Warehouses that bring racks of goods to their packing stations need a low, battery-driven robot. It drives under a loaded rack, lifts it, carries it and turns it to face the picker. The buyers are integrators who add robots to fleets and racks that they already own.

The racks are 1,000 mm square, with a leg at each corner and open sides. A code label marks the middle of each rack's underside, and more labels lie on the floor. The robot must find its way by them, slow for obstacles and charge itself. One person must be able to change the battery without lifting the robot, and to free a robot that has died under a raised rack.

The maker runs machining, sheet-metal, welding and assembly shops. It buys castings, forgings, mouldings, extrusions, printed parts, gears, electronics and finishes from outside.

| Need | Target or limit |
|---|---|
| Volume | 500 a year |
| Load | 1,000 kg, centre of gravity up to 100 mm off the middle and 1,000 mm above the rack's underside |
| Rack's underside | 280 mm above the floor |
| Clear between legs | 800 mm both ways; the robot also turns on the spot there |
| Lift | 60 mm, within 3 s |
| Rack's feet when carried | at least 10 mm clear, ramps included |
| Turning the rack | endless; half a turn within 5 s |
| Speed on the level | 1.8 m/s empty, 1.2 m/s loaded |
| Ramps | 5%, loaded; must hold there without power |
| Own mass | 220 kg at most |
| Work on one charge | 8 h |
| Place | indoors, dry, smooth concrete, closed to walkers |
| Safety | ISO 3691-4; stop buttons and contact stops at both ends |

# The design

**What the rack leaves us**

The robot must pass under 280 mm and then rise above it. A lowered height of 250 leaves 30 to drive in, and 310 raised lifts the feet by 30. The body is 930 x 660 over its bumpers. On the spot its corners sweep a circle of about 982, and the legs' inner corners stand on one of 800 x 1.414 = 1,131.

The hard load cases are a stop with a tall, off-centre load, and the foot of a ramp.

**Six wheels that stay down**

Two drive wheels at mid length steer by their speed difference, so the robot turns about the middle of the rack. Steered drives at the ends would turn it too, but each needs a steering motor and room to swivel. Four twin-wheel casters, 305 fore and aft, carry the ends.

A rigid frame fails at the foot of a 5% ramp: with the axle there, the drive wheels hang 305 x 0.05 / 2 = 7.6 mm in the air. Sprung drive wheels would cure that, but their grip would depend on spring force and not on the load. I split the chassis over the axle and hinge it on two 25 mm pins. The ramp asks 2.9 degrees; rubber stops allow 3.

The lift stands on both halves, pinned 195 ahead of the axle and carried by swinging links 200 behind it, so it doesn't lock the hinge. About 35% of a centred load reaches the drive wheels.

**Stopping under a tall load**

The raised load's centre lies 1.18 m above the front pivot. At 100 forward it puts 9,810 x 300 / 395 = 7.5 kN on that pivot line. A power failure, which leaves the stop to the spring brakes at up to 0.81 m/s2, adds 1,000 x 0.81 x 1.18 / 0.395 = 2.4 kN. The casters take 195/280 of this, or 3.4 kN each, and about 3.8 with the robot's own weight. They are rated 450 kg, or 4.4 kN. I estimate that the rear links unload at 0.9 m/s2, not far above that, so loaded stops under power are held to 0.5.

**Drive**

Each wheel is a bought 1.05 kW servo unit with an 11:1 hub reducer inside a 180 mm polyurethane tyre. At 1,360 deg/s it runs 2.14 m/s. A loaded ramp asks 1,180 x 9.81 x 0.05 x 0.09 = 52 N m of the pair, plus about 16 for rolling; they give 80 rated. The spring brakes hold 2 x 33 = 66 N m without power.

**A lift that rests at dead centre**

With frame and turntable the lift raises 10.4 kN. Four screws would need a synchronising belt round the cameras in the middle, and a back-drivable set would leave the load on the brake. I use one crank of 30 mm radius, which pushes a rod and rocks two cross shafts, joined by a tie rod. Half a turn gives the 60 mm stroke. The crank stands at dead centre at both ends, so the brake holds little.

Mid-stroke torque is 10,400 x 0.030 = 312 N m, and friction brings my estimate to 370. The 750 W gearmotor gives 470 at 245:1, and half a turn at 73 deg/s takes 2.5 s.

Levers of 60 swing 30 degrees to each side, and links of 100 keep the frame level. Two posts hold it only sideways. The shafts are 36 mm C45 hexagon bar with broached levers, so no weld sits where they twist: a centred load twists the front one with three quarters of 10,400 x 0.060, or 468 N m, which on 8.8 cm3 is 53 MPa. With the load off to one side it stays below 71. The crank runs in a needle bearing beyond the rod, which relieves the reducer's own bearing.

**Turntable with an open middle**

The rack camera must look up and the floor camera down, so the centre stays free. A bought slewing ring of 330 bore does that and carries its own external teeth. A 400 W gearmotor and a 25-tooth pinion turn it with 225 N m. A 1,000 kg rack has about 177 kg m2 with its offset, so it gains 1.27 rad/s2. Half a turn at 1.5 rad/s takes 2.1 + 1.2 = 3.3 s. The camera's well doesn't turn, so no slip ring is needed.

The plate on the ring is 6061, milled from 20 mm: 18 at the hub, 16 in the field and 10 at the rim. Steel of the same shape would add about 29 kg and use up the mass margin. I estimate 75 MPa with the load on two bars at its ends.

**How 500 a year are made**

- Chassis: laser-cut S235 and S355, 3 to 15 mm, with tabs in the floors' slots, then welded and powder coated. Castings of this length would need large tools and still need machining. Hinge and pivot seats are reamed after welding, so the walls leave the reamer a way in.
- Levers, rods and links: laser-cut steel, faced and reamed. Pins: hardened 42CrMo4 in dry PTFE-lined bushes.
- Lift base: 12 mm side plates, screwed to an aluminium beam and crank housing and dowelled in holes reamed at assembly.
- Shells: vacuum-formed ABS, which suits large, shallow skins with draft. The fascia has bosses and recesses, so it is injection moulded.

**Closing the gaps for fingers**

Raised, the lift would leave a slot above the body's opening. Two aprons telescope: the inner one hangs on four pins and still reaches 6 mm into the front opening and 11 into the rear one. A printed guard covers the pinion. The lift plate still comes down to 13 mm over the rear cover and 18 over the front one, where it can crush fingers, also during a rescue. How to guard it is to be worked out.

**Power and cables**

A 48 V, 40 Ah battery in the rear feeds a fuse, a contactor and four drivers. Spring contacts at a station can charge it through two copper plates in the tail. Cables cross the hinge close to its axis. Those that rise with the lift roll in a loop of 57 mm radius, eight diameters of the thickest. There are no hoses.

**Assembly and rescue**

The halves are welded, joined at the hinge and given wheels and electrics. The lift is built on a bench, lowered in and pinned. Battery, tail, aprons, ring, fascia, shells and plate follow. Each shell slides off its end after two screws, plus the lidar's two at the front. With rear shell, strap and tail plate off, the 15 kg battery slides out.

The lift comes down only under power. If its motor fails, the rack stays up: the motor's shaft needs a hand drive, led out past the main wall and the left wheel, to wind it down against the closed brake. A rescue pack and a pendant plug in behind soft covers, and a button on the pendant opens the wheel brakes for pushing. It springs back when let go, as a latching one would let a loaded robot run off down a ramp. Behind a side flap nobody could hold it and push the robot out between the rack's legs, so only its socket sits there, behind the right one, and a 3 m lead reaches a hand at either end.

**Check against the brief**

- Volume, 500: processes suit it; not costed.
- Load, 1,000 kg: carried by calculation, but not yet met for a working life. The margins are thin if the power fails at full load: the front casters carry about 3.8 of their 4.4 kN, and one of them an estimated 4.0 to 4.3 with the load off toward a front corner, and the rear links unload only 0.1 m/s2 above what the spring brakes give. The front pivot must move forward, where the cross walls must give way; how far is to be worked out, as the drive wheels lose load. All four casters must be stronger, as a stop while backing loads the rear ones as much. The side plates reach an estimated 190 MPa at the arch on every full lift, and 230 with the load off centre; fatigue is to be tested. They must be thicker there, by a sum over a working life's lifts, which adds mass.
- Underside, 280: met, 250 lowered.
- Between legs, 800: met, 660 wide and a 982 turning circle.
- Lift: met, 60 mm in 2.5 s.
- Feet clear by 10: met with the rack square to the robot, 30 on the level. A ramp's foot takes up to 11, sag and lean about 4, which leaves 15. Turned by 45 degrees, the rack has a corner 707 ahead, where the ramp takes (707 - 280) x 0.05 = 21 and leaves 5: missed, so the computer must keep racks square on ramps.
- Turning: met, endless; 3.3 s at rated torque, before friction.
- Speed: met, 2.14 m/s empty and 1.5 loaded.
- Ramp: met, 66 N m of brake against 52. The hinge has only 0.1 degree to spare, or 0.3 mm at its rubber stops, so their holes in the rear arms must grow by a sum of the tolerances.
- Mass: not yet shown. The plan was 180 kg, but a sum of the pieces comes nearer 193, which leaves 27 for thicker plates, stronger casters and the hand drive. These are to be added up, and the first robot is to be weighed.
- 8 h: to be tested. 1,920 Wh allows 240 W on average.
- Floor: the hinge gives pitch only, so a dip under one drive wheel loads the casters. The depth that they and the wheels' grip allow must be worked out, and the buyers asked how flat their floors are.
- Battery change and rescue: provided for, except with a failed lift motor; to be tested. There are no lifting eyes; the chassis needs threaded seats for them. The lift plate covers most of it, so a place with a free way up is to be worked out.
- Labels and obstacles: two code cameras, a lidar and a depth camera are fitted; to be tested.
- Existing fleets: the computer has Wi-Fi, but the buyers must still be asked what protocol their fleet software speaks.
- Charging: contacts provided; docking to be tested.
- ISO 3691-4: not yet met. Both ends have a stop button and a contact edge, and a two-channel controller brakes the motors before it cuts power. But the lidar isn't a safety scanner, and an empty stop from full speed takes 2.14² / 2 = 2.3 m, far more than the edge can yield. A carried rack's legs also stand outside both edges, which can't feel what they hit. The closed zone stays necessary, and stands in for safety scanners. Its gates must stop every robot before they open, so the safety controller has a fail-safe network protocol. The gates' controller, which needs the same one, keeps calling it over Wi-Fi, and after 0.5 s without a call it stops the robot. It cuts power after 3.5 s at the latest, and the spring brakes then need at most 1.5 / 0.76 = 2.0 s. That makes 6.0 s, so the gates stay locked for 7. This is to be tested over the buyer's network.

**Open points**

The model below has none of these changes yet. Its release waits for:

- front pivot, casters and side plates
- hand lowering and lifting eyes
- room at the hinge's stops, and a guard at the plate's rim
- the sums for mass and floor dips, and racks kept square on ramps

design.py (build123d, millimetres) builds the pieces and their assembly, and ends with product, the parts list, where each made piece names the folder of its shop programs. Its other words: bodies: what moves as one, the first standing still; joins: how the copies of a body hold; joints: a tree, each at 0 in the pose drawn; stops: copies that meet at the end of a range; loops: pins that close a linkage; couples: gears, screws, belts and cables; followers: pushed along until they touch; rolls: how it runs on the floor; cables: drawn only; order: each copy with the way it comes from, and how far; show: about six seconds of the product at work; along: threaded on before the wire is fixed; carries: the load of its use; yearly: how many are made in a year; spec: the ratings, loads, sizes and flows of such a product; drives: what moves each axis; tools: tool points with their payload; unit: two parts of one bought reducer or screw; tolerances: datums, sizes and fits that matter, by piece. Part 1 of 5:

FILE: design.py
"""Under-rack lifting robot: two drive wheels, a hinged chassis, a crank lift of 60 and an endless turntable. +x is forward."""

import functools
import math

from build123d import *


# ---------------------------------------------------------------- outside
GROUND_GAP = 25
SKIRT_TOP, SKIRT_T = 57, 3
NOSE_X, HALF_WIDTH = 456, 321  # at the top of the skirt
NOSE_R, CORNER_R = 740, 125
DRAFT = 3
WALL = 3  # shells and fascia
DECK_Z, DECK_EDGE_R, BLEND_R = 175, 8, 2
SEAM_X, SEAM_GAP = -8, 4
AXLE_Z, TYRE_R = 90, 90
ARCH_R = 97
HUMP_R, HUMP_Y, HUMP_EDGE_R = 122, 322, 6
HUMP_DRAFT, HUMP_FLAT_Z = 1.1, 150  # below this the arch's face is trimmed flat
COLLAR = [(-60, 240), (83, 234), (143, 198), (181, 189), (327, 55)]  # foot of the raised front centre
COLLAR_TOP, COLLAR_CORNER_R, COLLAR_EDGE_R = 214, 25, 6
HOOD_X, HOOD_Y, HOOD_END_R, HOOD_CORNER_R = -353, 310, 1200, 20  # foot of the raised rear cover
HOOD_CREASE, HOOD_TOP, HOOD_SLOPE, HOOD_EDGE_R = 199, 219, 24, 6
OPENING_R, OPENING_NOSE = 235, [(150, 169), (312, 39)]  # the lift rises through it
FASCIA_Y, FASCIA_TOP, FASCIA_CORNER_R = 287, 147, 20
BROW_Y, BROW_FOOT_Y, BROW_TOP = 57, 100, 166
PANEL_GAP = 0.5
STRIP_TOP, STRIP_X, STRIP_Y, STRIP_SLANT = 78, 200, 227, 7
LAMP_START, LAMP_TURN, LAMP_DEPTH, LAMP_T, TAPE = 210, 66, 8, 2.5, (200, 8, 1.5)  # the housing behind a light strip
LAMP_FLANGE_TURN, LAMP_FLANGE_H = 34, 14  # bonded in the shell
BUMPER_X, BUMPER_Z, BUMPER_H, BUMPER_T, BUMPER_LIP_H = 280, 31, 24, 9, 5
FLAP_X, FLAP_Z, FLAP_L, FLAP_H, FLAP_T, FLAP_BOSS_L = -100, 202, 44, 24, 1.5, 56
FLAP_LAP, FLAP_BARB = 2, 0.6  # over the edge of its opening, and behind it
HUMP_SCREW_ANGLE, HUMP_SCREW_Y = 14, 255
DECK_SEAM_X, DECK_SEAM_YS, DECK_SEAM_W, DECK_SEAM_DEPTH = 106, (239, 304), 3, 1  # a groove ahead of each hump
NOSE_SEAM_R, NOSE_SEAM_Y = NOSE_R - 42, 240  # and one that follows the nose, from the lidar out to each corner

# fascia fittings, as (y, z)
BUTTONS = [(y, z) for y in (-192, -168) for z in (126, 102)]
BUTTON_D, BUTTON_HOLE_D = 20, 16
PORTS, PORT_D, PORT_DEPTH, PORT_HOLE_D = [(-126, 119), (126, 119)], 20, 7, 6
STOP, CUP_D, CUP_FLOOR_D, CUP_DEPTH, STOP_HOLE_D, STOP_PLAY = (184, 101), 66, 48, 18, 22, 0.5
BEZEL_W, BEZEL_H, BEZEL_Z, BEZEL_X = 94, 54, 136, 460
WINDOW_W, WINDOW_H, WINDOW_T = 72, 34, 2
HATCH_W, HATCH_H, HATCH_Z, HATCH_X, HATCH_T = 89, 27, 76, 451, 3
PULL_NOTCH, PULL_NOTCH_D, PULL_NOTCH_DEPTH = (48, HATCH_Z), 14, 2
HATCH_HOLE_D = 20  # the way to the service socket
BOSS_X, BOSS_Y, BOSS_ZS = 434, 80, (75, 110)
WING_X, WING_Y, WING_ZS, WING_SCREW_X = 401, 230, (92, 114), 368.5  # bosses beyond the buttons and the stop
BOSSES = [(x, side * y, z) for x, y, zs in ((BOSS_X, BOSS_Y, BOSS_ZS), (WING_X, WING_Y, WING_ZS)) for side in (1, -1) for z in zs]
TAIL_ANGLE, TAIL_R, TAIL_Z, TAIL_SCREW_Z, TAIL_HOLE_D = 16, 733, 92, 120, 40  # of the switches in the tail, about the centre of its arch
CHARGE_WINDOW, CHARGE_Z = (112, 34), 82

LIDAR_X, LIDAR_BASE, LIDAR_Z, LIDAR_BASE_TOP, LIDAR_D, LIDAR_TOP = 410, 58, 171, 183, 44, 222

PLATE_X, PLATE_Y, PLATE_END_R, PLATE_CORNER_R = 420, 299, 500, 95
PLATE_TOP, PLATE_T, MAT_T, PLATE_HOLE_D = 250, 10, 2, 292
PLATE_WINDOW_X, PLATE_WINDOW = -328, (56, 98)
# The plate is milled from 20, and thick where it bends: a hub on the ring and a field round it, inside a thin rim
PLATE_HUB_R, PLATE_FIELD_T, PLATE_RIM_W, PLATE_BAY_W = 226, 16, 50, 15
PLATE_STEP = 1  # in its central opening, under the rim's level
WELL_MOUTH_Z, WELL_MOUTH, WELL_BEVEL, WELL_CORNER_R, WELL_DRAFT, WELL_T = 236, 144, 6, 18, 5, 2
WELL_D, WELL_RIM_Z = 304, 227  # its rim runs on under the plate

# ---------------------------------------------------------------- chassis
FLOOR_T, THIN, BRIDGE_T, THICK, LINK_T = 5, 5, 8, 10, 15
FLOOR_Z = GROUND_GAP + FLOOR_T
ROLL_FLAT, LEAD_IN = 4, 0.5
TAB_L, SLOT_PLAY = 20, 0.2  # every upright stands in slots of its floor for welding
FRONT_FLOOR_X, REAR_FLOOR_X = -56, -70  # where the halves face each other; the rear arms stay clear while the hinge's buffers give
WALL_Y, WALL_TOP, MOTOR_WINDOW = 250, 150, 84  # inner face of a main wall
RIB_X, RIB_TOP, RIB_LOW, RIB_Y, GUSSET_Y = MOTOR_WINDOW / 2, 126, 72, 153, 175
DOWEL_D, DOWEL_L = 6, 20
HINGE_Z, HINGE_BOSS_R, HINGE_SCREW_X = 174, 24, 19
HINGE_RANGE = 3  # the foot of a 5% ramp bends the chassis by 2.9
JOURNAL_D, BUSH_D, BUSH_L, BUSH_FLANGE_D, BUSH_FLANGE_T = 25, 28, 10, 35, 1.5
SIDE_GAP, SHIM_T = 3, 1.2  # at hinge and pivot: a bush's flange, and a shim of 0.1 to 2.5 that is picked to suit the weldment
ARM_Y = WALL_Y - SIDE_GAP - THICK  # inner face of a rear arm
BUFFER, BUFFER_D = (-82, 70), 24
CASTER_X, CASTER_Y, CASTER_H, CASTER_PLATE, CASTER_PITCH = 305, 237, 123, 112, 92
CASTER_WHEEL_D, CASTER_WHEEL_W, CASTER_TRAIL, CASTER_ROOM_R = 75, 38, 25, 74
LOCK_WASHER = (8.4, 13, 0.8)  # keeps the tips of the casters' screws under the electrics on the bridges
BAY_Y, CROSS_X, CROSS_END_Y, BAY_END_X, BRIDGE_END_X = 156, 223, 305, 364, 374
BRIDGE_TOP = CASTER_H + BRIDGE_T
STUD, POST_W, SOCKET_D, SOCKET_RIM = (287, 157), 14, 12, 2  # y and z of a shell's ball studs, in rubber sockets in the cross walls' ears
EAR_Y, EAR_TOP, BAY_TAB_X = 275, 168, 305  # a cross wall's ear and a bay wall's tab also locate the bridge
FRONT_BULKHEAD_X, REAR_BULKHEAD_X, FRONT_BULKHEAD_TOP, REAR_BULKHEAD_TOP = 306, -167, 120, 100
WALL_TABS, ARM_TABS, POST_TAB, BAY_TABS = (110, 196), (-125, -200), 196, (244, 349)  # x
RIB_TABS, BULKHEAD_TABS, CROSS_TABS, GUSSET_TAB = (-200, -90, 90, 200), (-120, 90), (180, 290), 200  # y
# The lift stands 195 ahead of the axle on the front half and 200 behind it on the rear half, so all six wheels stay down while the
# load's line of action lies between. 1000 kg, 100 off centre and 1000 up, bear 0.9 m/s2: a stop takes 0.5, or 0.69 with the lean of a
# 5% ramp, and the spring brakes alone 0.81 at most. A front caster then carries 3.8 kN of its 4.4; the drive wheels bear 35% of the load.
POST_X, PIVOT = 170, (195, 130)
SWING_X, SWING_Z, SWING_L = -200, 70, 65  # the lower pin's axis passes over the skirts, and so does its reamer
SWING_LUG_T = 12  # the lug has 2 of play to each side between its twin links
RAIL_PLAY, TAIL_PLAY = 3, 1.5  # of the rear rail: to floor and skirts at its free ends, and to the floor where it is screwed down

# ---------------------------------------------------------------- drive wheels
TYRE_Y, TYRE_W, CORE_R, CAP_R, CAP_T, CAP_Y = 272, 50, 72, 66.5, 5, 325
CAP_HOLE_R, CAP_SCREWS, CAP_EYE_R = 53.5, 12, 22
HUB_Y, HUB_PILOT_D, HUB_SCREWS = 313, 40, 6
RIM_R, RIM_W, RIM_GROOVES, RIM_GROOVE_W, RIM_GROOVE_DEPTH = 83.5, 45, (9, 22, 35), 4, 1  # under the tread, which the grooves key
BRACKET, WHEEL_PILOT_D, HUB_FLANGE_R, HUB_FLANGE_T, HUB_BOLT_R = (168, 116), 100, 64, 11, 58
HUB_BOLTS = (0, 45, 135, 180, 225, 315)
BRACKET_SCREWS = (146, 70)  # a dowel stands between each pair
WHEEL_RATIO, WHEEL_BRAKE = 11, 3  # N m at the motor: 2 x 33 at the wheels, where a 5% ramp asks 53 with the rated load

# ---------------------------------------------------------------- lift
STROKE, LEVER_L, TIE_LEVER_L, LINK_L, CON_ROD_L = 60, 60, 95, 100, 108
ROCK = math.degrees(math.asin(STROKE / 2 / LEVER_L))  # to each side of the middle
# The levers sit on hexagon bar between spacers, without a weld: 1000 kg bend the front shaft with 90 MPa and twist it with 53.
SHAFT_XS, SHAFT_Z, SHAFT_AF, HUB_R, SPACER_D, SPACER_WALL = (206, -85), 80, 36, 30, 48.3, 3.2
PIN_D, PIN_BUSH_D, EYE_R, RUN_FIT, PRESS_FIT = 16, 18, 16, 0.04, 0.05
FORK_GAP = LINK_T + 1  # levers, lugs, links and crank are cut from thicker plate, and faced on both sides to within 0.05
FORK_W = FORK_GAP + 2 * THICK
LIFT_FORK_Y, ROD_FORK_Y = 93, 47  # inner faces; the con rod runs on the right, the tie rod on the left
BASE_Y, BASE_T, BASE_TOP, BASE_END_X, ARCH_Z = 135, 12, 180, -164, 138  # the side plates arch over the wheel motors
ARCH_FRONT_R, ARCH_REAR_R = 25, 30  # the arch's corners, where each lift bends the plates most
BASE_BROW_Z, BASE_SLOPE_XS = 155, (170, 150)  # over the pivot they dip under the aprons
OUTRIGGER_W, OUTRIGGER_X, OUTRIGGER_PITCH, OUTRIGGER_DOWEL = 40, -112, 24, 43  # square bar, and the middle of its row of screws
CRANK_R, CRANK_DISC_R, CRANK_PIN_D, CRANK_BUSH_D, ROD_SLOPE, TIE_LEAN = STROKE / 2, 45, 20, 23, 15, 10
CRANK_BEARING, WEB_SEAT, WEB_GAP = (25, 42, 18), 6, 1  # NA 4905; it takes 6 of the rod's 11 kN off the reducer's bearing
LIFT_FLANGE_Y, LIFT_EAR_Y, LIFT_EARS, LIFT_RATIO = -42, -36, (56, 114), 245
LIFT_PILOT_D, LIFT_EAR_T, LIFT_FLANGE, LIFT_BOLT_HOLE_D = 100, 20, (80, 132), 11
HOUSING_RELIEF, HOUSING_MOUTH, HOUSING_DOWEL = (32, 48), (15, 46), 45  # from the crank's axis: room for the levers, and for the rod
BEAM_W, BEAM_LOW, BEAM_SADDLE, BEAM_END_H, TOWER_YS = 60, 110, 140, 40, (73.5, 108)
BEAM_TOP = ARCH_Z + BEAM_END_H
BEAM_SCREWS, BEAM_DOWEL_X = (42, 20), 8
# The four links level the frame, and the posts only hold it sideways: in their short bushes they may lean 5 mrad, where the links' play
# asks 4. The left post locates the frame; the right one floats 0.25 each way, and only keeps it from turning.
GUIDE_Y, GUIDE_D, GUIDE_L, GUIDE_PLAY, GUIDE_FLOAT = 91, 25, 90, 0.1, 0.5
GUIDE_BUSH_D, GUIDE_BUSH_L, GUIDE_WAY_D = 28, 20, 26.5
GUIDE_SPIGOT_D, GUIDE_FLANGE, GUIDE_SEAT, GUIDE_WASHER = 20, (36, 5), (40, 1), (10.5, 28, 4)  # the seats are spot faced after welding
FRAME_Z, FRAME_T, FRAME_R, FRAME_WINDOW, SPIGOT_H = 186, 12, 206, 146, 3  # cut from 15, and faced round the ring's spigot
FRAME_TOP = FRAME_Z + FRAME_T
TRAY_T, TRAY_SCREWS, CAMERA_SCREWS, CAMERA_HOLE_D = 3, (172, 120), 38, 38

# ---------------------------------------------------------------- turntable
MODULE, RING_TEETH, PINION_TEETH, BACKLASH, TURN_RATIO = 3, 150, 25, 0.2, 35
PINION_X = MODULE * (RING_TEETH + PINION_TEETH) / 2
RING_BORE_R, RING_RACE_R, RING_H, RING_STEP, RING_BALL_D = 165, 192, 26, 6, 12
INNER_BOLT_R, OUTER_BOLT_R, RING_BOLTS = 177, 207, 12
RING_Z = FRAME_TOP + RING_STEP
RING_TOP = RING_Z + RING_H
PINION_Z, PINION_W, PINION_BORE, KEY_W = RING_Z - 1, 24, 16, 5
PINION_WASHER = (5.5, 24, 3)
TURN_PILOT_D, TURN_BOLT_R = 50, 35  # faces of a 60 mm servo reducer
HOME_SENSOR = (OUTER_BOLT_R, -22)
HOME_MARK_D, HOME_MARK_DEPTH = 16, 4  # twice as wide as the sensor, so that its rim doesn't keep the sensor switched
FIELD_Z = PLATE_TOP - MAT_T - PLATE_FIELD_T
GUARD_T, GUARD_SCREWS, GUARD_TOP = 2, [(0, 51), (0, -51)], FIELD_Z - 2
GUARD_WING_Y, GUARD_KEY_HOLE_D = 118, 9
PAN_T, PAN_FLOOR_T = 1.5, 1.6  # what is left of a sheet of 2
PAN_BORE_R, PAN_R, PAN_DRAFT, PAN_SCREW_R, PAN_SCREW_ANGLES = 194, 229.6, 1, 200, (20, 75, 130, 180, 230, 285, 340)
# Two aprons telescope. The inner one hangs by its own weight, and raised it still reaches 6 into the collar's opening and 11 into the
# hood's, so that no slot opens. Lowered, both end 10 over the harness.
APRON_H, APRON_GAP, DROP_H, DROP = 28, 1, 25, 22
DROP_PLAY = APRON_H - PAN_FLOOR_T - DROP_H
APRON_PIN_R, APRON_PIN_ANGLES, APRON_PIN_D, APRON_PIN_HEAD, APRON_HOLE_D = 217, (55, 125, 235, 305), 8, (14, 2), 9.5
APRON_Z, APRON_REST_D = FRAME_TOP - APRON_H, 10

# ---------------------------------------------------------------- electrics
BATTERY, BATTERY_X, STRAP_X, STRAP_Y, STRAP_W = (250, 310, 137), -300, 249, 172, 26
TERMINAL_Y, CHARGE_PLUG = 125, (100, 112)  # on the battery: its poles, and y and z of its charging sockets
STRAP_PAD, STRAP_PAD_Y, PAD_SQUEEZE, BATTERY_STOP_YS = (24, 40, 4), 125, 0.3, (62, 96)
LUG_Y, LUG_T, LUG_L = 25, 2, 20  # on a charging contact's tab
CONTACT_X, CONTACT_Y, CONTACT, CHARGE_BLOCK = -442, 28, (40, 28, 4), (15, 110, 65)
TAIL_X, TAIL_Y, TAIL_SCREWS = CONTACT_X + CHARGE_BLOCK[0], 140, [(-440, 76), (-434, 124)]
TONGUE_Z, TONGUE_ROOT, TONGUE_L, TONGUE_W, TONGUE_PLAY, TONGUE_LEAD = 47, (16, 8), 26, 13, 2.5, (12, 5.5)
BRACKET_W, NOSE_BRACKET_X, NOSE_SCREW_Z, CAMERA_SCREW_Z = 80, 432, 100, 131
LIDAR_PITCH = 46
FOOT_SCREW_X = 420
EAR_T, SOCKET_PITCH, SOCKET_H = 3, 14, 4  # flange and plugs of the boxed units
DRIVER_SOCKETS = [(-35, 16), (-17, 16), *[(x, 8) for x in (-2, 8, 18, 28, 38)]]  # place and width: supply, motor, and five for signals
# name: length over the ears, width, height, x, y, angle of its length
FLOOR_UNITS = {
    "Computer": (150, 92, 42, 361, -78, 90),
    "Safety controller": (114, 45, 70, 370, 126, 0),
    "Converter": (112, 74, 36, 110, -206, 0),
    "Speaker": (72, 40, 28, 182, 202, 0),
}
FLOOR_CAMERA, CAMERA_PAD = (84, 60, 45), (24, 30)
GROMMET, GROMMET_D = (78, 82), 20  # y and z, in the front bulkhead
HOLDER_W, HOLDER_T, HOLDER_EAR = 12, 2, 6  # cable holders
HARNESS_ROOM, MOTOR_ROOM, LOOP_ROOM = (36, 36), (14, 20), (28, 7)  # inside a holder: along its seat, and away from it
HOLDER_SCREW, MOTOR_HOLDER_SCREW, LOOP_SCREW = (room[0] / 2 + HOLDER_T + HOLDER_EAR for room in (HARNESS_ROOM, MOTOR_ROOM, LOOP_ROOM))
FRONT_HOLDER, REAR_HOLDER, MOTOR_HOLDER = (236, 212), (-95, 142), (58, 136)  # x and y on a bridge; x and z on a rear arm, and on a main wall
CLAMP_D, CLAMP_W, CLAMP_T, CLAMP_SCREW = 11, 10, 1.5, 13  # cable clamps
FRAME_CLAMPS = [(178, 0), (228, -46)]  # under the lift frame
LOOP_X, LOOP_ZS = 256, (99, CASTER_H + BRIDGE_T / 2)  # the clamps of the lift's cable loop: on the turn motor, and on a bridge's edge
LAMP_CONTACT, LAMP_SOCKET_L, LAMP_SOCKET_NOSE, LAMP_PLUG = (296, 85), 20, 3, (20, 24, 14)  # y and z, in a cross wall
COUPLING, COUPLING_D, COUPLING_L, COUPLING_SCREW = (352, 164), 10, 24, 11  # of the rear bumper's lead, on a bridge
BRIDGE_XS, BRIDGE_YS, ANTENNA = (285, 324), (184, 244, 284), (367, 268)  # tapped grid on each bridge
DRIVER, WHEEL_DRIVER = (112, 64, 32), (160, 68)
FUSE, POWER_BLOCK, RESISTOR, RESISTOR_AT = (72, 30, 18), (112, 44, 20), (112, 36, 20), (-163, 108)
BOARD_T, POWER_BOARD, POWER_BOARD_AT = 1.6, (90, 70), (361, 50)
POWER_BOARD_HOLES = [(x, y) for x in (-40, 40) for y in (-30, 30)]
SUPPLY_PLUGS = [(-36, y) for y in (15, 0, -15)]  # from the converter, to the safety controller, to the computer
LAMP_PLUGS, BUTTON_PLUGS = [(x, 29) for x in (-18, -6, 6, 18)], [(x, -29) for x in (-6, 6)]
SPEAKER_PLUG, SIGNAL_PLUG = (30, 29), (39, 0)
STANDOFF_H, BOARD_CORNER_R = 20, 2


def polar(radius, degrees):
    return radius * math.cos(math.radians(degrees)), radius * math.sin(math.radians(degrees))


def tan(degrees):
    return math.tan(math.radians(degrees))


def both(points):
    """Points of the left half, then their mirror images in return."""
    return [*points, *[(x, -y) for x, y in reversed(points)]]


def plan_arcs(nose, half_width, end_r, corner_r, flat=0.0):
    """Where the side's straight ends, the angle from the nose to the corner's arc, and the radius of the end."""
    turn = math.degrees(math.asin((half_width - corner_r) / (end_r - corner_r)))
    end_r -= flat / tan(turn)
    return nose - end_r + polar(end_r - corner_r, turn)[0] - polar(flat, turn)[1], turn, end_r


def arched_plan(nose, half_width, end_r, corner_r, inset=0.0, flat=0.0):
    """Straight sides, arched ends and round corners; a rolled strip needs a flat between two arcs."""
    side, turn, end_r = plan_arcs(nose, half_width, end_r, corner_r, flat)
    wide = half_width - inset
    corner = Vector(side, half_width - corner_r) + polar(corner_r - inset, turn)
    end = Vector(nose - end_r, 0) + polar(end_r - inset, turn)
    points = [(side, -wide), (corner.X, -corner.Y), (end.X, -end.Y), (end.X, end.Y), (corner.X, corner.Y), (side, wide)]
    points += [(-x, -y) for x, y in points]
    with BuildSketch() as plan:
        with BuildLine():
            for a, b, radius in zip(points, [*points[1:], points[0]], [corner_r, 0, end_r, 0, corner_r, 0] * 2):
                if radius:
                    RadiusArc(a, b, inset - radius)
                elif math.dist(a, b) > 0.01:
                    Line(a, b)
        make_face()
    return plan.sketch


def body_plan(inset=0.0, flat=0.0):
    return arched_plan(NOSE_X, HALF_WIDTH, NOSE_R, CORNER_R, inset, flat)


def on_fascia(y, z, depth=0.0):
    """The plane that touches the fascia at y and z, or lies depth behind it; its normal points out."""
    radius = NOSE_R - (z - SKIRT_TOP) * tan(DRAFT)
    turn = math.degrees(math.asin(y / radius))
    face = Plane((NOSE_X - NOSE_R + polar(radius, turn)[0], y, z), x_dir=(*polar(1, turn + 90), 0), z_dir=(*polar(1, turn), tan(DRAFT)))
    return face.offset(-depth)


# the lift's pins when it is down, as (x, z)
LIFT_ANGLE, TIE_ANGLE, DRIVE_ANGLE = 180 + ROCK, 90 + TIE_LEAN + ROCK, 90 + ROD_SLOPE + ROCK
LEVER_PINS = [Vector(x, SHAFT_Z) + polar(LEVER_L, LIFT_ANGLE) for x in SHAFT_XS]
LUG_PINS = [p + (0, LINK_L) for p in LEVER_PINS]
TIE_PINS = [Vector(x, SHAFT_Z) + polar(TIE_LEVER_L, TIE_ANGLE) for x in SHAFT_XS]
DRIVE_PIN = Vector(SHAFT_XS[0], SHAFT_Z) + polar(LEVER_L, DRIVE_ANGLE)
CRANK_PIN = DRIVE_PIN - polar(CON_ROD_L, ROD_SLOPE)
CRANK = CRANK_PIN + polar(CRANK_R, ROD_SLOPE)  # at dead centre at both ends of the stroke
END_SENSORS = [LEVER_PINS[0], LEVER_PINS[0] + (0, STROKE)]
SWING_PINS = [(SWING_X, SWING_Z), (SWING_X, SWING_Z + SWING_L)]


def grid(length, width):
    return [(x * length / 2, y * width / 2) for x in (1, -1) for y in (1, -1)]


def bolt_circle(radius, count, start=0.0):
    return [polar(radius, start + 360 * k / count) for k in range(count)]


def ear_holes(length, x, y, angle):
    return [tuple(Vector(x, y) + polar(way * (length / 2 - 6), angle))[:2] for way in (1, -1)]


def holes(places, d):
    """Round holes in the sketch that is open."""
    with Locations(*places):
        Circle(d / 2, mode=Mode.SUBTRACT)


def lead_in(part, *diameters):
    """Chamfers both ends of the fitting holes of the part that is open."""
    chamfer([e for e in part.edges().filter_by(GeomType.CIRCLE) if e.is_closed and round(2 * e.radius, 2) in diameters], LEAD_IN)


def turned(*profile):
    """A solid of revolution about Z from (radius, z) points."""
    with BuildPart() as part:
        with BuildSketch(Plane.XZ):
            Polygon(*profile, align=None)
        revolve(axis=Axis.Z)
    return part.part


def outline(*points):
    """A polygon whose points may carry a corner radius as a third number."""
    area = sum(a[0] * b[1] - b[0] * a[1] for a, b in zip(points, [*points[1:], points[0]]))
    with BuildSketch() as sketch:
        Polygon(*[p[:2] for p in points[:: 1 if area > 0 else -1]], align=None)
        for x, y, radius in (p for p in points if len(p) > 2):
            fillet(sketch.vertices().sort_by_distance((x, y, 0))[0], radius)
    return sketch.sketch


UP = (Align.CENTER, Align.CENTER, Align.MIN)
DOWN = (Align.CENTER, Align.CENTER, Align.MAX)


# ---------------------------------------------------------------- skin
SKIN_FOOT = 40  # the skin runs on below the trim line


@functools.cache
def tub(inset):
    """Side walls and deck."""
    with BuildPart() as part:
        foot = body_plan(inset - (SKIRT_TOP - SKIN_FOOT) * tan(DRAFT))
        extrude(Plane.XY.offset(SKIN_FOOT) * foot, DECK_Z - inset - SKIN_FOOT, dir=(0, 0, 1), taper=DRAFT)
        fillet(part.faces().sort_by(Axis.Z)[-1].edges(), DECK_EDGE_R - inset)
    return part.part


@functools.cache
def hump(inset):
    """The barrel over both wheels, whose ends stand out as the wheel arches."""
    radius = HUMP_R - inset
    x, z = polar(radius, DRAFT)
    foot = x + (AXLE_Z + z - SKIN_FOOT) * tan(DRAFT)
    with BuildPart() as part:
        with BuildSketch(Plane.XZ):
            with BuildLine():
                Polyline((-x, AXLE_Z + z), (-foot, SKIN_FOOT), (foot, SKIN_FOOT), (x, AXLE_Z + z))
                ThreePointArc((x, AXLE_Z + z), (0, AXLE_Z + radius), (-x, AXLE_Z + z))
            make_face()
        extrude(amount=HUMP_Y + 5, both=True)
        for way in (1, -1):
            split(bisect_by=Plane((0, way * (HUMP_Y - inset), HUMP_FLAT_Z), z_dir=(0, way, tan(HUMP_DRAFT))), keep=Keep.BOTTOM)
        fillet([e for e in part.edges() if abs(e.center().Y) > HUMP_Y - 20 and e.center().Z > SKIN_FOOT + 1], HUMP_EDGE_R - inset)
    return part.part


@functools.cache
def collar(inset):
    """The faceted raised centre of the front deck."""
    sink = 10
    with BuildPart() as part:
        with BuildSketch(Plane.XY.offset(DECK_Z - sink)) as foot:
            Polygon(*both(COLLAR)[::-1], align=None)
            fillet(foot.vertices(), COLLAR_CORNER_R)
            offset(amount=sink * tan(DRAFT) - inset)
        extrude(amount=COLLAR_TOP - inset - DECK_Z + sink, taper=DRAFT)
        fillet(part.faces().sort_by(Axis.Z)[-1].edges(), COLLAR_EDGE_R - inset)
    return part.part


@functools.cache
def hood(inset):
    """The raised rear cover: a steep wall, a crease and a bevel."""
    sink = 10
    crease = HOOD_CREASE - inset * tan((DRAFT + HOOD_SLOPE) / 2)
    with BuildPart() as part:
        with BuildSketch(Plane.XY.offset(DECK_Z - sink)) as foot:
            with Locations((HOOD_X + 200, 0)):
                Rectangle(420, 2 * HOOD_Y)
            with Locations((HOOD_X + HOOD_END_R, 0)):
                Circle(HOOD_END_R, mode=Mode.INTERSECT)
            fillet([v for v in foot.vertices() if abs(v.Y) > HOOD_Y - 1], HOOD_CORNER_R)
            offset(amount=sink * tan(DRAFT) - inset)
        extrude(amount=crease - DECK_Z + sink, taper=DRAFT)
        extrude(part.faces().sort_by(Axis.Z)[-1], HOOD_TOP - inset - crease, taper=HOOD_SLOPE)
        fillet(part.faces().sort_by(Axis.Z)[-1].edges(), HOOD_EDGE_R - inset)
    return part.part


def flap_bosses(inset):
    """Round each flap the hood's steep wall runs on up to its top."""
    foot = HOOD_CREASE - 15
    with BuildPart() as part:
        with BuildSketch(Plane.XY.offset(foot)):
            with Locations((FLAP_X, 0)):
                RectangleRounded(FLAP_BOSS_L + 4 - 2 * inset, 2 * (HOOD_Y - inset - (foot - DECK_Z) * tan(DRAFT)), 7 - inset)
        extrude(amount=HOOD_TOP - inset - foot, taper=DRAFT)
        fillet(part.faces().sort_by(Axis.Z)[-1].edges(), WALL + 0.5 - inset)
    return part.part


@functools.cache
def skin(way, inset):
    """The front (1) or rear (-1) half of the body as one solid."""
    with BuildPart() as part:
        add(tub(inset))
        add(collar(inset) if way > 0 else hood(inset))
        fillet(part.edges(Select.NEW), BLEND_R + inset)
        add(hump(inset))
        if way > 0:
            fillet([e for e in part.edges(Select.NEW) if e.center().Z > SKIN_FOOT + 1], BLEND_R + inset)
        else:
            add(flap_bosses(inset))
    return part.part


def shell_blank(way):
    """A shell as formed and trimmed at its rim and seam."""
    with BuildPart() as part:
        add(skin(way, 0))
        add(skin(way, WALL), mode=Mode.SUBTRACT)
        with Locations((SEAM_X + way * SEAM_GAP / 2, 0, SKIRT_TOP + PANEL_GAP)):
            Box(2 * NOSE_X, 2 * HUMP_Y, PLATE_TOP, align=(Align.MIN if way > 0 else Align.MAX, Align.CENTER, Align.MIN), mode=Mode.INTERSECT)
    return part.part


def lift_opening(inset=0.0):
    with BuildSketch() as nose:
        Polygon(*both(OPENING_NOSE)[::-1], align=None)
        fillet([v for v in nose.vertices() if v.X > OPENING_R], 20)
        if inset:
            offset(amount=-inset)
    with BuildSketch() as opening:
        Circle(OPENING_R - inset)
        add(nose.sketch)
        if inset:
            fillet([v for v in opening.vertices() if abs(math.hypot(v.X, v.Y) - OPENING_R + inset) < 0.01 and v.X > 0], 20 + inset)
    return opening.sketch


def side_cutout(way):
    """Seen from the side: the wheel arch and the notch for a light strip."""
    with BuildSketch() as cutout:
        with Locations((0, AXLE_Z)):
            Circle(ARCH_R)
        start = STRIP_X - PANEL_GAP
        notch = [(start - STRIP_SLANT, 2 * SKIRT_TOP - STRIP_TOP), (NOSE_X, 2 * SKIRT_TOP - STRIP_TOP), (NOSE_X, STRIP_TOP + PANEL_GAP), (start + STRIP_SLANT, STRIP_TOP + PANEL_GAP)]
        Polygon(*[(way * x, z) for x, z in notch][::way], align=None)
        fillet([v for v in cutout.vertices() if v.Y > STRIP_TOP and ARCH_R < abs(v.X) < NOSE_X], 4)
    return cutout.sketch


def fascia_outline(grow=0.0):
    """Seen from the front, as (y, z)."""
    half = [(FASCIA_Y, SKIN_FOOT), (FASCIA_Y, FASCIA_TOP), (BROW_FOOT_Y, FASCIA_TOP), (BROW_Y, BROW_TOP)]
    with BuildSketch() as outline:
        Polygon(*half, *[(-y, z) for y, z in reversed(half)], align=None)
        fillet([v for v in outline.vertices() if abs(v.X) == FASCIA_Y and v.Y > SKIRT_TOP], FASCIA_CORNER_R)
        fillet([v for v in outline.vertices() if abs(v.X) <= BROW_FOOT_Y], 6)
        if grow:
            offset(amount=grow)
    return outline.sketch


def strip_notches():
    """Seen from an end, as (y, z): the notches for two light strips."""
    start = STRIP_Y - PANEL_GAP
    notch = [(start - STRIP_SLANT, 2 * SKIRT_TOP - STRIP_TOP), (HUMP_Y, 2 * SKIRT_TOP - STRIP_TOP), (HUMP_Y, STRIP_TOP + PANEL_GAP), (start + STRIP_SLANT, STRIP_TOP + PANEL_GAP)]
    with BuildSketch() as notches:
        Polygon(*notch, align=None)
        fillet(notches.vertices().group_by(Axis.Y)[-1].sort_by(Axis.X)[0], 8)
        mirror(about=Plane.YZ)
    return notches.sketch


def lidar_opening():
    with BuildSketch() as opening:
        with Locations((LIDAR_X, 0)):
            RectangleRounded(LIDAR_BASE + 2, LIDAR_BASE + 2, 6)
    return opening.sketch


NOSE_SEAM = [(NOSE_X - NOSE_R + math.sqrt(NOSE_SEAM_R**2 - y * y), y) for y in (-NOSE_SEAM_Y, 0, NOSE_SEAM_Y)]


def flap_opening():
    with BuildSketch() as opening:
        with Locations((FLAP_X, FLAP_Z)):
            SlotOverall(FLAP_L - 2 * FLAP_LAP, FLAP_H - 2 * FLAP_LAP)
    return opening.sketch


def hump_screw(side):
    """On the hump's face, its normal pointing out."""
    z, x = polar(1, HUMP_SCREW_ANGLE)
    return Plane((HUMP_R * x, side * HUMP_SCREW_Y, AXLE_Z + HUMP_R * z), x_dir=(0, 1, 0), z_dir=(x, 0, z))


def in_tail(side, z):
    """On the face of a tail bracket, its normal pointing out."""
    x, y = polar(1, TAIL_ANGLE)
    return Plane((NOSE_R - NOSE_X - TAIL_R * x, side * TAIL_R * y, z), x_dir=(-side * y, -x, 0), z_dir=(-x, side * y, 0))


def tail_openings():
    """Seen from behind, as (y, z): the shell slides off over the charging contacts and both switches."""
    with BuildSketch() as openings:
        with Locations((0, CHARGE_Z)):
            RectangleRounded(*CHARGE_WINDOW, 6)
        with Locations(*[(in_tail(side, TAIL_Z).offset(12).origin.Y, TAIL_Z) for side in (1, -1)]):
            Circle(TAIL_HOLE_D / 2)
    return openings.sketch


def trimmed_shell(way):
    """What both shells share: the lift's opening, the wheel arches and the notches of the light strips."""
    with BuildPart() as part:
        add(shell_blank(way))
        extrude(Plane.XY.offset(DECK_Z + 15) * lift_opening(), 60, dir=(0, 0, 1), mode=Mode.SUBTRACT)
        for side in (1, -1):
            extrude(Plane.XZ.offset(-side * FASCIA_Y) * side_cutout(way), 50, dir=(0, side, 0), mode=Mode.SUBTRACT)
        extrude(Plane.YZ.offset(way * (NOSE_X - CORNER_R)) * strip_notches(), CORNER_R, dir=(way, 0, 0), mode=Mode.SUBTRACT)
    return part.part


def make_front_shell():
    with BuildPart() as part:
        add(trimmed_shell(1))
        extrude(Plane.YZ.offset(NOSE_X + 5) * fascia_outline(PANEL_GAP), CORNER_R, dir=(-1, 0, 0), mode=Mode.SUBTRACT)
        extrude(Plane.XY.offset(DECK_Z) * lidar_opening(), -2 * WALL, mode=Mode.SUBTRACT)
        with BuildSketch(Plane.XY.offset(DECK_Z)):
            with Locations(*[(DECK_SEAM_X, side * sum(DECK_SEAM_YS) / 2) for side in (1, -1)]):
                SlotCenterToCenter(DECK_SEAM_YS[1] - DECK_SEAM_YS[0], DECK_SEAM_W, rotation=90)
            with BuildLine() as seam:
                ThreePointArc(*NOSE_SEAM)
            SlotArc(seam.edge(), DECK_SEAM_W)
        extrude(amount=-DECK_SEAM_DEPTH, mode=Mode.SUBTRACT)
        with Locations(hump_screw(1), hump_screw(-1)):
            Hole(4.5 / 2, 2 * WALL)
    return part.part


def make_rear_shell():
    with BuildPart() as part:
        add(trimmed_shell(-1))
        extrude(Plane.XZ * flap_opening(), HUMP_Y, both=True, mode=Mode.SUBTRACT)
        extrude(Plane.YZ.offset(-NOSE_X) * tail_openings(), 60, dir=(1, 0, 0), mode=Mode.SUBTRACT)
        with Locations(*[in_tail(side, TAIL_SCREW_Z) for side in (1, -1)]):
            Cylinder(4.5 / 2, 4 * WALL, mode=Mode.SUBTRACT)
    return part.part


@functools.cache
def fascia_form(inset):
    """The nose with the camera's bezel and the recesses, as a solid: the fascia's face (0) or its back (WALL)."""
    with BuildPart() as part:
        add(tub(inset))
        with BuildSketch(Plane.YZ.offset(BEZEL_X - 16)):
            with Locations((0, BEZEL_Z)):
                RectangleRounded(BEZEL_W + 2 - 2 * inset, BEZEL_H + 2 - 2 * inset, 8 - inset)
        extrude(amount=16 - inset, taper=10)
        fillet(part.faces().sort_by(Axis.X)[-1].edges(), 1.5)
        with BuildSketch(Plane.YZ.offset(HATCH_X - inset)):
            with Locations((0, HATCH_Z)):
                SlotOverall(HATCH_W + 2 * inset, HATCH_H + 2 * inset)
        extrude(amount=10, taper=-3, mode=Mode.SUBTRACT)
        for (y, z), mouth, floor, depth in [(STOP, CUP_D, CUP_FLOOR_D, CUP_DEPTH), (PULL_NOTCH, PULL_NOTCH_D, PULL_NOTCH_D - 4, PULL_NOTCH_DEPTH), *[(p, PORT_D, PORT_D / 2, PORT_DEPTH) for p in PORTS]]:
            slope = (mouth - floor) / 2 / depth
            floor_r = floor / 2 + inset * (math.hypot(1, slope) - slope)
            with Locations(on_fascia(y, z, depth + inset)):
                Cone(floor_r, floor_r + slope * (depth + inset + 2), depth + inset + 2, align=UP, mode=Mode.SUBTRACT)
    return part.part


def fascia_drillings():
    """(plane, diameter) of the holes that are drilled after moulding; the first takes out the sprue, behind the lower cover."""
    return [(Plane.YZ.offset(HATCH_X).shift_origin((HATCH_X, 0, HATCH_Z)), HATCH_HOLE_D), *[(on_fascia(y, z), BUTTON_HOLE_D + 0.25) for y, z in BUTTONS], *[(on_fascia(y, z, PORT_DEPTH), PORT_HOLE_D + 0.25) for y, z in PORTS], (on_fascia(*STOP, CUP_DEPTH), STOP_HOLE_D + STOP_PLAY)]


def boss_depth(x, y, z):
    """A boss is cored down to the wall."""
    return round(on_fascia(y, z, WALL).origin.X - x + 0.5, 1)


@functools.cache
def fascia_moulding():
    with BuildPart() as part:
        add(fascia_form(0))
        add(fascia_form(WALL), mode=Mode.SUBTRACT)
        with BuildSketch(Plane.YZ.offset(BEZEL_X + 5)):
            add(fascia_outline())
            add(strip_notches(), mode=Mode.SUBTRACT)
            with Locations((0, SKIRT_TOP)):
                Rectangle(3 * HALF_WIDTH, SKIRT_TOP, align=(Align.CENTER, Align.MAX), mode=Mode.SUBTRACT)
        extrude(amount=-CORNER_R, mode=Mode.INTERSECT)
        for x, y, z in BOSSES:
            with BuildPart():
                with Locations(Plane.YZ.offset(x) * Pos(y, z)):
                    Cone(4.3, 4.7, boss_depth(x, y, z) + 2 * WALL, align=UP)
                add(tub(WALL / 2), mode=Mode.INTERSECT)
            with Locations(Plane.YZ.offset(x) * Pos(y, z)):
                Cone(1.7, 1.6, boss_depth(x, y, z), align=UP, mode=Mode.SUBTRACT)
        with BuildSketch(Plane.YZ.offset(BEZEL_X - WALL)):
            with Locations((0, BEZEL_Z)):
                RectangleRounded(WINDOW_W, WINDOW_H, 2)
        extrude(amount=WALL + 1, taper=-35, mode=Mode.SUBTRACT)
    return part.part


def make_fascia():
    with BuildPart() as part:
        add(fascia_moulding())
        for plane, d in fascia_drillings():
            with Locations(plane):
                Cylinder(d / 2, 2 * WALL + 2, mode=Mode.SUBTRACT)
    return part.part


def make_camera_window():
    with BuildPart() as part:
        with BuildSketch():
            RectangleRounded(WINDOW_W + 7, WINDOW_H + 6, 4)
        extrude(amount=WINDOW_T)
    return part.part


PLUG_DEPTH, PLUG_WALL = WALL + 2.5, 1.2


def plug_skirt(hole):
    """Snaps through a hole in a wall, whose face is z = 0, on the soft cover that is open."""
    extrude(offset(hole, -0.1, mode=Mode.PRIVATE), WALL + 0.1, dir=(0, 0, -1))
    extrude(Plane.XY.offset(-WALL - 0.1) * offset(hole, FLAP_BARB, mode=Mode.PRIVATE), PLUG_DEPTH - WALL - 0.1, dir=(0, 0, -1), taper=22)
    extrude(Plane.XY.offset(-PLUG_DEPTH) * offset(hole, -PLUG_WALL, mode=Mode.PRIVATE), PLUG_DEPTH, dir=(0, 0, 1), taper=1, mode=Mode.SUBTRACT)


def make_lower_cover():
    """Lies in its recess; a fingernail in the notch lifts it off the service socket."""
    with BuildPart() as part:
        with BuildSketch():
            SlotOverall(HATCH_W - PANEL_GAP, HATCH_H - PANEL_GAP)
        extrude(amount=HATCH_T, taper=1)
        with BuildSketch(mode=Mode.PRIVATE) as hole:
            Circle(HATCH_HOLE_D / 2)
        plug_skirt(hole.sketch)
    return part.part


def make_side_flap():
    with BuildPart() as part:
        with BuildSketch():
            SlotOverall(FLAP_L, FLAP_H)
        extrude(amount=FLAP_T, taper=10)
        with BuildSketch(mode=Mode.PRIVATE) as hole:
            SlotOverall(FLAP_L - 2 * FLAP_LAP, FLAP_H - 2 * FLAP_LAP)
        plug_skirt(hole.sketch)
    return part.part


STRIP_TURN = 90 - plan_arcs(NOSE_X, HALF_WIDTH, NOSE_R, CORNER_R)[1]
STRIP_STRAIGHT = plan_arcs(NOSE_X, HALF_WIDTH, NOSE_R, CORNER_R, ROLL_FLAT)[0] - STRIP_X
STRIP_TAIL, STRIP_RS = 8, (4, 8)  # straight beyond the corner; radii of the two ends


def strip_end(radius):
    """What is cut from a light strip's end, which runs toward +X."""
    high = STRIP_TOP - SKIRT_TOP
    with BuildSketch() as waste:
        Rectangle(40, 2 * high)
        add(outline((-30, -high), (STRIP_SLANT, -high), (-STRIP_SLANT, high, radius), (-30, high)), mode=Mode.SUBTRACT)
    return waste.sketch


def make_light_strip(side):
    """Bent round a corner; the origin lies on the corner's axis, on top of the skirt."""
    end = Plane((*polar(CORNER_R, 90 - STRIP_TURN), 0), x_dir=(*polar(1, -STRIP_TURN), 0), z_dir=(*polar(-1, 90 - STRIP_TURN), 0))
    start = Plane((-STRIP_STRAIGHT, CORNER_R, 0), x_dir=(-1, 0, 0), z_dir=(0, 1, 0))
    with BuildPart() as part:
        with BuildSketch():
            with BuildLine():
                for radius in (CORNER_R, CORNER_R - WALL):
                    bend = Vector(polar(radius, 90 - STRIP_TURN))
                    Line((-STRIP_STRAIGHT, radius), (0, radius))
                    RadiusArc((0, radius), bend, radius)
                    Line(bend, bend + polar(STRIP_TAIL, -STRIP_TURN))
                Line((-STRIP_STRAIGHT, CORNER_R), (-STRIP_STRAIGHT, CORNER_R - WALL))
                Line(*[Vector(polar(r, 90 - STRIP_TURN)) + polar(STRIP_TAIL, -STRIP_TURN) for r in (CORNER_R, CORNER_R - WALL)])
            make_face()
        extrude(amount=STRIP_TOP - SKIRT_TOP, dir=(0, 0, 1))
        extrude(start * strip_end(STRIP_RS[0]), 2 * WALL, both=True, mode=Mode.SUBTRACT)
        extrude(end * Pos(STRIP_TAIL, 0) * strip_end(STRIP_RS[1]), 2 * WALL, both=True, mode=Mode.SUBTRACT)
        if side < 0:
            mirror(about=Plane.XZ, mode=Mode.REPLACE)
    return part.part


STRIP_CORNER = (STRIP_X + STRIP_STRAIGHT, HALF_WIDTH - CORNER_R)
LAMP_R, LAMP_STRAIGHT, LAMP_H = CORNER_R - WALL, STRIP_CORNER[0] - LAMP_START, STRIP_TOP - SKIRT_TOP
TAPE_R, TAPE_Z = LAMP_R - LAMP_DEPTH, (LAMP_H - LAMP_T) / 2  # the middle of the face that the tape sticks to


def lamp_wall(z, out=0.0):
    """(radius, z) on the tape's face, which leans for draft, or further out."""
    return TAPE_R + out + (z - TAPE_Z) * tan(DRAFT), z


def round_corner(turn, *section, straight=LAMP_STRAIGHT):
    """A section of (radius, z) points runs along the side and into a corner, whose axis is Z; its ends lean for draft."""
    with BuildPart() as part:
        face = Plane.YZ * outline(*section)
        extrude(face, straight + 2, dir=(-1, 0, 0))
        revolve(face, Axis((0, 0, 0), (0, 0, -1)), turn + 1)
        split(bisect_by=Plane((-straight, 0, 0), z_dir=(1, 0, -tan(DRAFT))))
        split(bisect_by=Plane((0, 0, 0), z_dir=(*polar(-1, -turn), -tan(DRAFT))))
    return part.part


def make_lamp_housing(side):
    """A white wall behind the light strip, whose LEDs face the strip."""
    ledge, top = LAMP_H - LAMP_T, LAMP_H + LAMP_FLANGE_H
    with BuildPart() as flange:
        add(round_corner(LAMP_FLANGE_TURN, (LAMP_R - 3.8, LAMP_H), (CORNER_R, LAMP_H), (CORNER_R, top), (LAMP_R - 3.6, top)))
        add(Pos(-STRIP_CORNER[0], -STRIP_CORNER[1], -SKIRT_TOP) * tub(WALL), mode=Mode.INTERSECT)
    with BuildPart() as part:
        add(round_corner(LAMP_TURN, lamp_wall(PANEL_GAP), lamp_wall(ledge), (LAMP_R, ledge), (LAMP_R, LAMP_H), lamp_wall(LAMP_H, -LAMP_T), lamp_wall(PANEL_GAP, -LAMP_T)))
        add(flange.part)
        if side < 0:
            mirror(about=Plane.XZ, mode=Mode.REPLACE)
    return part.part


def make_led_tape(side):
    length, high, thick = TAPE
    section = [lamp_wall(TAPE_Z + way * high / 2, out) for way, out in ((-1, 0), (-1, thick), (1, thick), (1, 0))]
    with BuildPart() as part:
        add(round_corner(math.degrees((length - LAMP_STRAIGHT) / TAPE_R), *section))
        if side < 0:
            mirror(about=Plane.XZ, mode=Mode.REPLACE)
    return part.part


BUMPER_LEAD, LEAD_HOLE_D = (110, BUMPER_Z + BUMPER_H / 2), 7  # y and z of its cable, which is bedded in the hole with its adhesive
LEAD_X = on_fascia(BUMPER_LEAD[0], SKIRT_TOP).origin.X
SKIRT_X = BUMPER_X - RAIL_PLAY


def make_skirt():
    """From the wheel arch to the bumper."""
    with BuildPart() as part:
        with BuildSketch():
            add(outline((0, GROUND_GAP), (SKIRT_X, GROUND_GAP), (SKIRT_X, SKIRT_TOP), (0, SKIRT_TOP)))
            holes([(0, AXLE_Z)], 2 * ARCH_R)
        extrude(amount=SKIRT_T)
    return part.part

def make_bumper_rail():
    with BuildPart() as part:
        with BuildSketch(Plane.XY.offset(GROUND_GAP)):
            add(body_plan(0, ROLL_FLAT))
            add(body_plan(SKIRT_T, ROLL_FLAT), mode=Mode.SUBTRACT)
        extrude(amount=SKIRT_TOP - GROUND_GAP, dir=(0, 0, 1))
        split(bisect_by=Plane.YZ.offset(BUMPER_X))
        with Locations(Plane.YZ.offset(NOSE_X) * Pos(*BUMPER_LEAD)):
            Hole(LEAD_HOLE_D / 2, 20)
    return part.part


def make_rail_tongue():
    """Lies level inside each end of the rear rail, whose inner corner is the origin; its taper leads it in behind the skirt."""
    (root, neck), (lead, rise) = TONGUE_ROOT, TONGUE_LEAD
    with BuildPart() as part:
        with BuildSketch():
            add(outline(
                (-root, 0), (0, 0), (0, TONGUE_PLAY), (TONGUE_L - lead, TONGUE_PLAY, 6), (TONGUE_L, TONGUE_PLAY + rise, 2),
                (TONGUE_L, TONGUE_W, 2), (TONGUE_L - root, TONGUE_W, 6), (-root / 2, neck, 6), (-root, neck, 2),
            ))
        extrude(amount=THIN)
    return part.part


def make_bumper():
    with BuildPart() as part:
        with BuildSketch(Plane.XY.offset(BUMPER_Z)):
            add(body_plan(-BUMPER_T, ROLL_FLAT))
        extrude(amount=BUMPER_H, dir=(0, 0, 1))
        fillet(part.edges().filter_by(Plane.XY), 5)
        with BuildSketch(Plane.XY.offset(BUMPER_Z + BUMPER_LIP_H)):
            add(body_plan(-BUMPER_T - 1, ROLL_FLAT))
            add(body_plan(2 - BUMPER_T, ROLL_FLAT), mode=Mode.SUBTRACT)
        extrude(amount=1.5, dir=(0, 0, 1), mode=Mode.SUBTRACT)
        extrude(body_plan(0, ROLL_FLAT), SKIRT_TOP, dir=(0, 0, 1), mode=Mode.SUBTRACT)
        split(bisect_by=Plane.YZ.offset(BUMPER_X))
    return part.part


POST_FOOT = 8  # under its stud
SHORT_POST_L, LONG_POST_L = (top - WALL - STUD[1] + POST_FOOT for top in (DECK_Z, HOOD_TOP))


def make_shell_post(length):
    """Bonded under a shell; a brass insert on the X axis takes the ball stud."""
    with BuildPart() as part:
        with Locations((0, 0, -POST_FOOT)):
            Box(POST_W, POST_W, length, align=UP)
        with Locations(Plane.YZ):
            Hole(6 / 2)
    return part.part


# ---------------------------------------------------------------- lift plate and well
def plate_plan():
    with BuildSketch() as plan:
        add(arched_plan(PLATE_X, PLATE_Y, PLATE_END_R, PLATE_CORNER_R))
        Circle(PLATE_HOLE_D / 2, mode=Mode.SUBTRACT)
        with Locations((PLATE_WINDOW_X, 0)):
            RectangleRounded(*PLATE_WINDOW, 3, mode=Mode.SUBTRACT)
    return plan.sketch


def plate_bay():
    """It keeps the edge of the rear window thin, and opens into the rim."""
    length, width = (size + 2 * PLATE_BAY_W for size in PLATE_WINDOW)
    with BuildSketch() as bay:
        with Locations((PLATE_WINDOW_X - PLATE_BAY_W, 0)):
            RectangleRounded(length + 2 * PLATE_BAY_W, width, PLATE_BAY_W)
    return bay.sketch


PLATE_HUB_T = PLATE_TOP - MAT_T - RING_TOP
PLATE_SCREWS = bolt_circle(OUTER_BOLT_R, RING_BOLTS, 15)


def make_lift_plate():
    """Its top lies on z = 0. 1000 kg on two bars at its ends, 100 off centre: 75 MPa, and a sag of 0.4 where the pinion's guard leaves 1.5."""
    with BuildPart() as part:
        extrude(plate_plan(), PLATE_T, dir=(0, 0, -1))
        with BuildSketch():
            add(arched_plan(PLATE_X, PLATE_Y, PLATE_END_R, PLATE_CORNER_R, PLATE_RIM_W))
            add(plate_bay(), mode=Mode.SUBTRACT)
        extrude(amount=PLATE_FIELD_T, dir=(0, 0, -1))
        Cylinder(PLATE_HUB_R, PLATE_HUB_T, align=DOWN)
        Hole(PLATE_HOLE_D / 2)
        with Locations((0, 0, -PLATE_T)):
            Cylinder(PLATE_HOLE_D / 2 + PLATE_STEP, PLATE_HUB_T, align=DOWN, mode=Mode.SUBTRACT)
        with Locations(*PLATE_SCREWS):
            CounterSinkHole(9 / 2, 18 / 2, counter_sink_angle=90)  # under the mat
    return part.part


def make_mat():
    with BuildPart() as part:
        extrude(plate_plan(), MAT_T, dir=(0, 0, 1))
    return part.part


def well_room(grow, radius):
    """What lies above the well's face (0) or above its back (WELL_T), out to radius."""
    slope = (WELL_MOUTH_Z - WELL_RIM_Z) / (WELL_D - WELL_MOUTH) * 2
    floor = FRAME_Z + WELL_T - grow
    width = WELL_MOUTH + 2 * grow - 2 * (WELL_MOUTH_Z - floor) * tan(WELL_DRAFT)
    rim = WELL_RIM_Z - grow - slope * (radius - WELL_D / 2)
    with BuildPart() as part:
        with BuildSketch(Plane.XY.offset(floor)):
            RectangleRounded(width, width, WELL_CORNER_R - 4 + grow)
        extrude(amount=PLATE_TOP - floor, taper=-WELL_DRAFT)
        fillet(part.faces().sort_by(Axis.Z)[0].edges(), 6 + grow)
        add(turned((0, WELL_MOUTH_Z - grow), (WELL_MOUTH * 0.75, WELL_MOUTH_Z - grow), (radius, rim), (radius, PLATE_TOP), (0, PLATE_TOP)))
        chamfer([e for e in part.edges() if abs(e.center().Z - WELL_MOUTH_Z + grow) < 0.01 and max(abs(e.center().X), abs(e.center().Y)) < WELL_MOUTH * 0.6], WELL_BEVEL - grow / 2)
    return part.part


def make_well():
    with BuildPart() as part:
        add(well_room(WELL_T, WELL_D / 2 + 10))
        add(well_room(0, WELL_D / 2 + 10), mode=Mode.SUBTRACT)
        Cylinder(WELL_D / 2, PLATE_TOP, align=UP, mode=Mode.INTERSECT)
        with BuildSketch(Plane.XY.offset(FRAME_Z)):
            Circle(CAMERA_HOLE_D / 2)
            with Locations(*grid(CAMERA_SCREWS, CAMERA_SCREWS)):
                Circle(3.4 / 2)
        extrude(amount=WELL_T, mode=Mode.SUBTRACT)
    return part.part


# ---------------------------------------------------------------- drive wheels; z runs out along the axle from the tyre's inner face
def rim_grooves():
    """As (radius, z)."""
    with BuildSketch() as grooves:
        with Locations(*[(RIM_R, z) for z in RIM_GROOVES]):
            Rectangle(RIM_GROOVE_DEPTH, RIM_GROOVE_W, align=(Align.MAX, Align.CENTER))
    return grooves.sketch


def make_tyre():
    step = CORE_R + 7
    with BuildPart() as part:
        with BuildSketch(Plane.XZ):
            add(outline((RIM_R, 0), (TYRE_R, 0, 4), (TYRE_R, TYRE_W, 4), (step + 2, TYRE_W), (step, TYRE_W - 1.5), (CORE_R, TYRE_W - 1.5), (CORE_R, RIM_W), (RIM_R, RIM_W)))
            add(rim_grooves())
        revolve(axis=Axis.Z)
    return part.part


CORE_W, WEB_Z, WEB_TOP, CORE_BORE_R = TYRE_W + 1, HUB_Y - TYRE_Y, CAP_Y - CAP_T - TYRE_Y, HUB_FLANGE_R + 1.5
CORE_MOUTH_R = RIM_R - 7
WHEEL_SCREWS = bolt_circle(CAP_HOLE_R, HUB_SCREWS, 15)


def make_wheel_core():
    with BuildPart() as part:
        Cylinder(CORE_R, CORE_W, align=UP)
        Cylinder(RIM_R, RIM_W, align=UP)
        Cone(CORE_MOUTH_R, CORE_BORE_R, WEB_Z, align=UP, mode=Mode.SUBTRACT)
        Cylinder(HUB_PILOT_D / 2, CORE_W, align=UP, mode=Mode.SUBTRACT)
        with Locations((0, 0, WEB_TOP)):
            Cylinder(CAP_R + 0.1, CAP_T, align=UP, mode=Mode.SUBTRACT)
        chamfer([e for e in part.edges().filter_by(GeomType.CIRCLE) if (round(e.radius), round(e.arc_center.Z)) in ((CORE_R, CORE_W), (HUB_PILOT_D / 2, WEB_Z))], LEAD_IN)
        revolve(Plane.XZ * rim_grooves(), Axis.Z, mode=Mode.SUBTRACT)
        with Locations(*[(x, y, WEB_TOP) for x, y in bolt_circle(CAP_HOLE_R, CAP_SCREWS)]):
            Hole(3 / 2, WEB_TOP - WEB_Z)
        with Locations(*[(x, y, WEB_TOP) for x, y in WHEEL_SCREWS]):  # under the cap
            CounterSinkHole(6.6 / 2, 13.5 / 2, WEB_TOP - WEB_Z, counter_sink_angle=90)
    return part.part


def make_wheel_cap():
    with BuildPart() as part:
        with BuildSketch():
            Circle(CAP_R)
            holes(bolt_circle(CAP_HOLE_R, 4, 75), 5)
            holes(bolt_circle(CAP_EYE_R, 2), 6)
        extrude(amount=CAP_T)
        with Locations(*[(x, y, CAP_T) for x, y in bolt_circle(CAP_HOLE_R, CAP_SCREWS)]):
            CounterSinkHole(3.4 / 2, 6.8 / 2, counter_sink_angle=90)
    return part.part


REDUCER_SCREWS = [polar(HUB_BOLT_R, angle) for angle in HUB_BOLTS]
BRACKET_DOWELS = [(way * BRACKET_SCREWS[0] / 2, 0) for way in (1, -1)]


def make_wheel_bracket():
    """Screwed to the reducer's flange, and then flat against the main wall."""
    with BuildPart() as part:
        with BuildSketch():
            RectangleRounded(*BRACKET, 18)
            holes([(0, 0)], WHEEL_PILOT_D)
            holes(BRACKET_DOWELS, DOWEL_D)
        extrude(amount=THICK)
        lead_in(part, WHEEL_PILOT_D, DOWEL_D)
        with Locations(*[(x, y, THICK) for x, y in grid(*BRACKET_SCREWS)]):
            CounterSinkHole(9 / 2, 18 / 2, counter_sink_angle=90)
        with Locations(*[Pos(*p) * Rot(180, 0, 0) for p in REDUCER_SCREWS]):
            CounterSinkHole(6.6 / 2, 13.5 / 2, counter_sink_angle=90)
    return part.part


# ---------------------------------------------------------------- chassis plates, drawn in the robot's own x, y or z
POST_Y = BASE_Y + BASE_T + SIDE_GAP  # inner faces
SWING_Y = BASE_Y + BASE_T + OUTRIGGER_W - LINK_T - THICK - 0.5
SWING_LUG_Y = SWING_Y + (FORK_W - SWING_LUG_T) / 2
SWING_LUG_TAB = (REAR_BULKHEAD_X - THIN - CROSS_X) / 2


def tabs(places, z=GROUND_GAP, high=FLOOR_T):
    """Along the edge of the upright whose sketch is open."""
    with Locations(*[(at, z) for at in places]):
        Rectangle(TAB_L, high, align=(Align.CENTER, Align.MIN))


def slots_along(xs, y, thickness):
    """For the tabs of a plate on each side, in the floor whose sketch is open."""
    with Locations(*[(abs(x), side * (y + thickness / 2)) for x in xs for side in (1, -1)]):
        Rectangle(TAB_L + SLOT_PLAY, thickness + SLOT_PLAY, mode=Mode.SUBTRACT)


def slots_across(x, ys):
    """For the tabs of a thin plate whose face toward the axle lies at x."""
    with Locations(*[(x + math.copysign(THIN / 2, x), y) for y in ys]):
        Rectangle(THIN + SLOT_PLAY, TAB_L + SLOT_PLAY, mode=Mode.SUBTRACT)
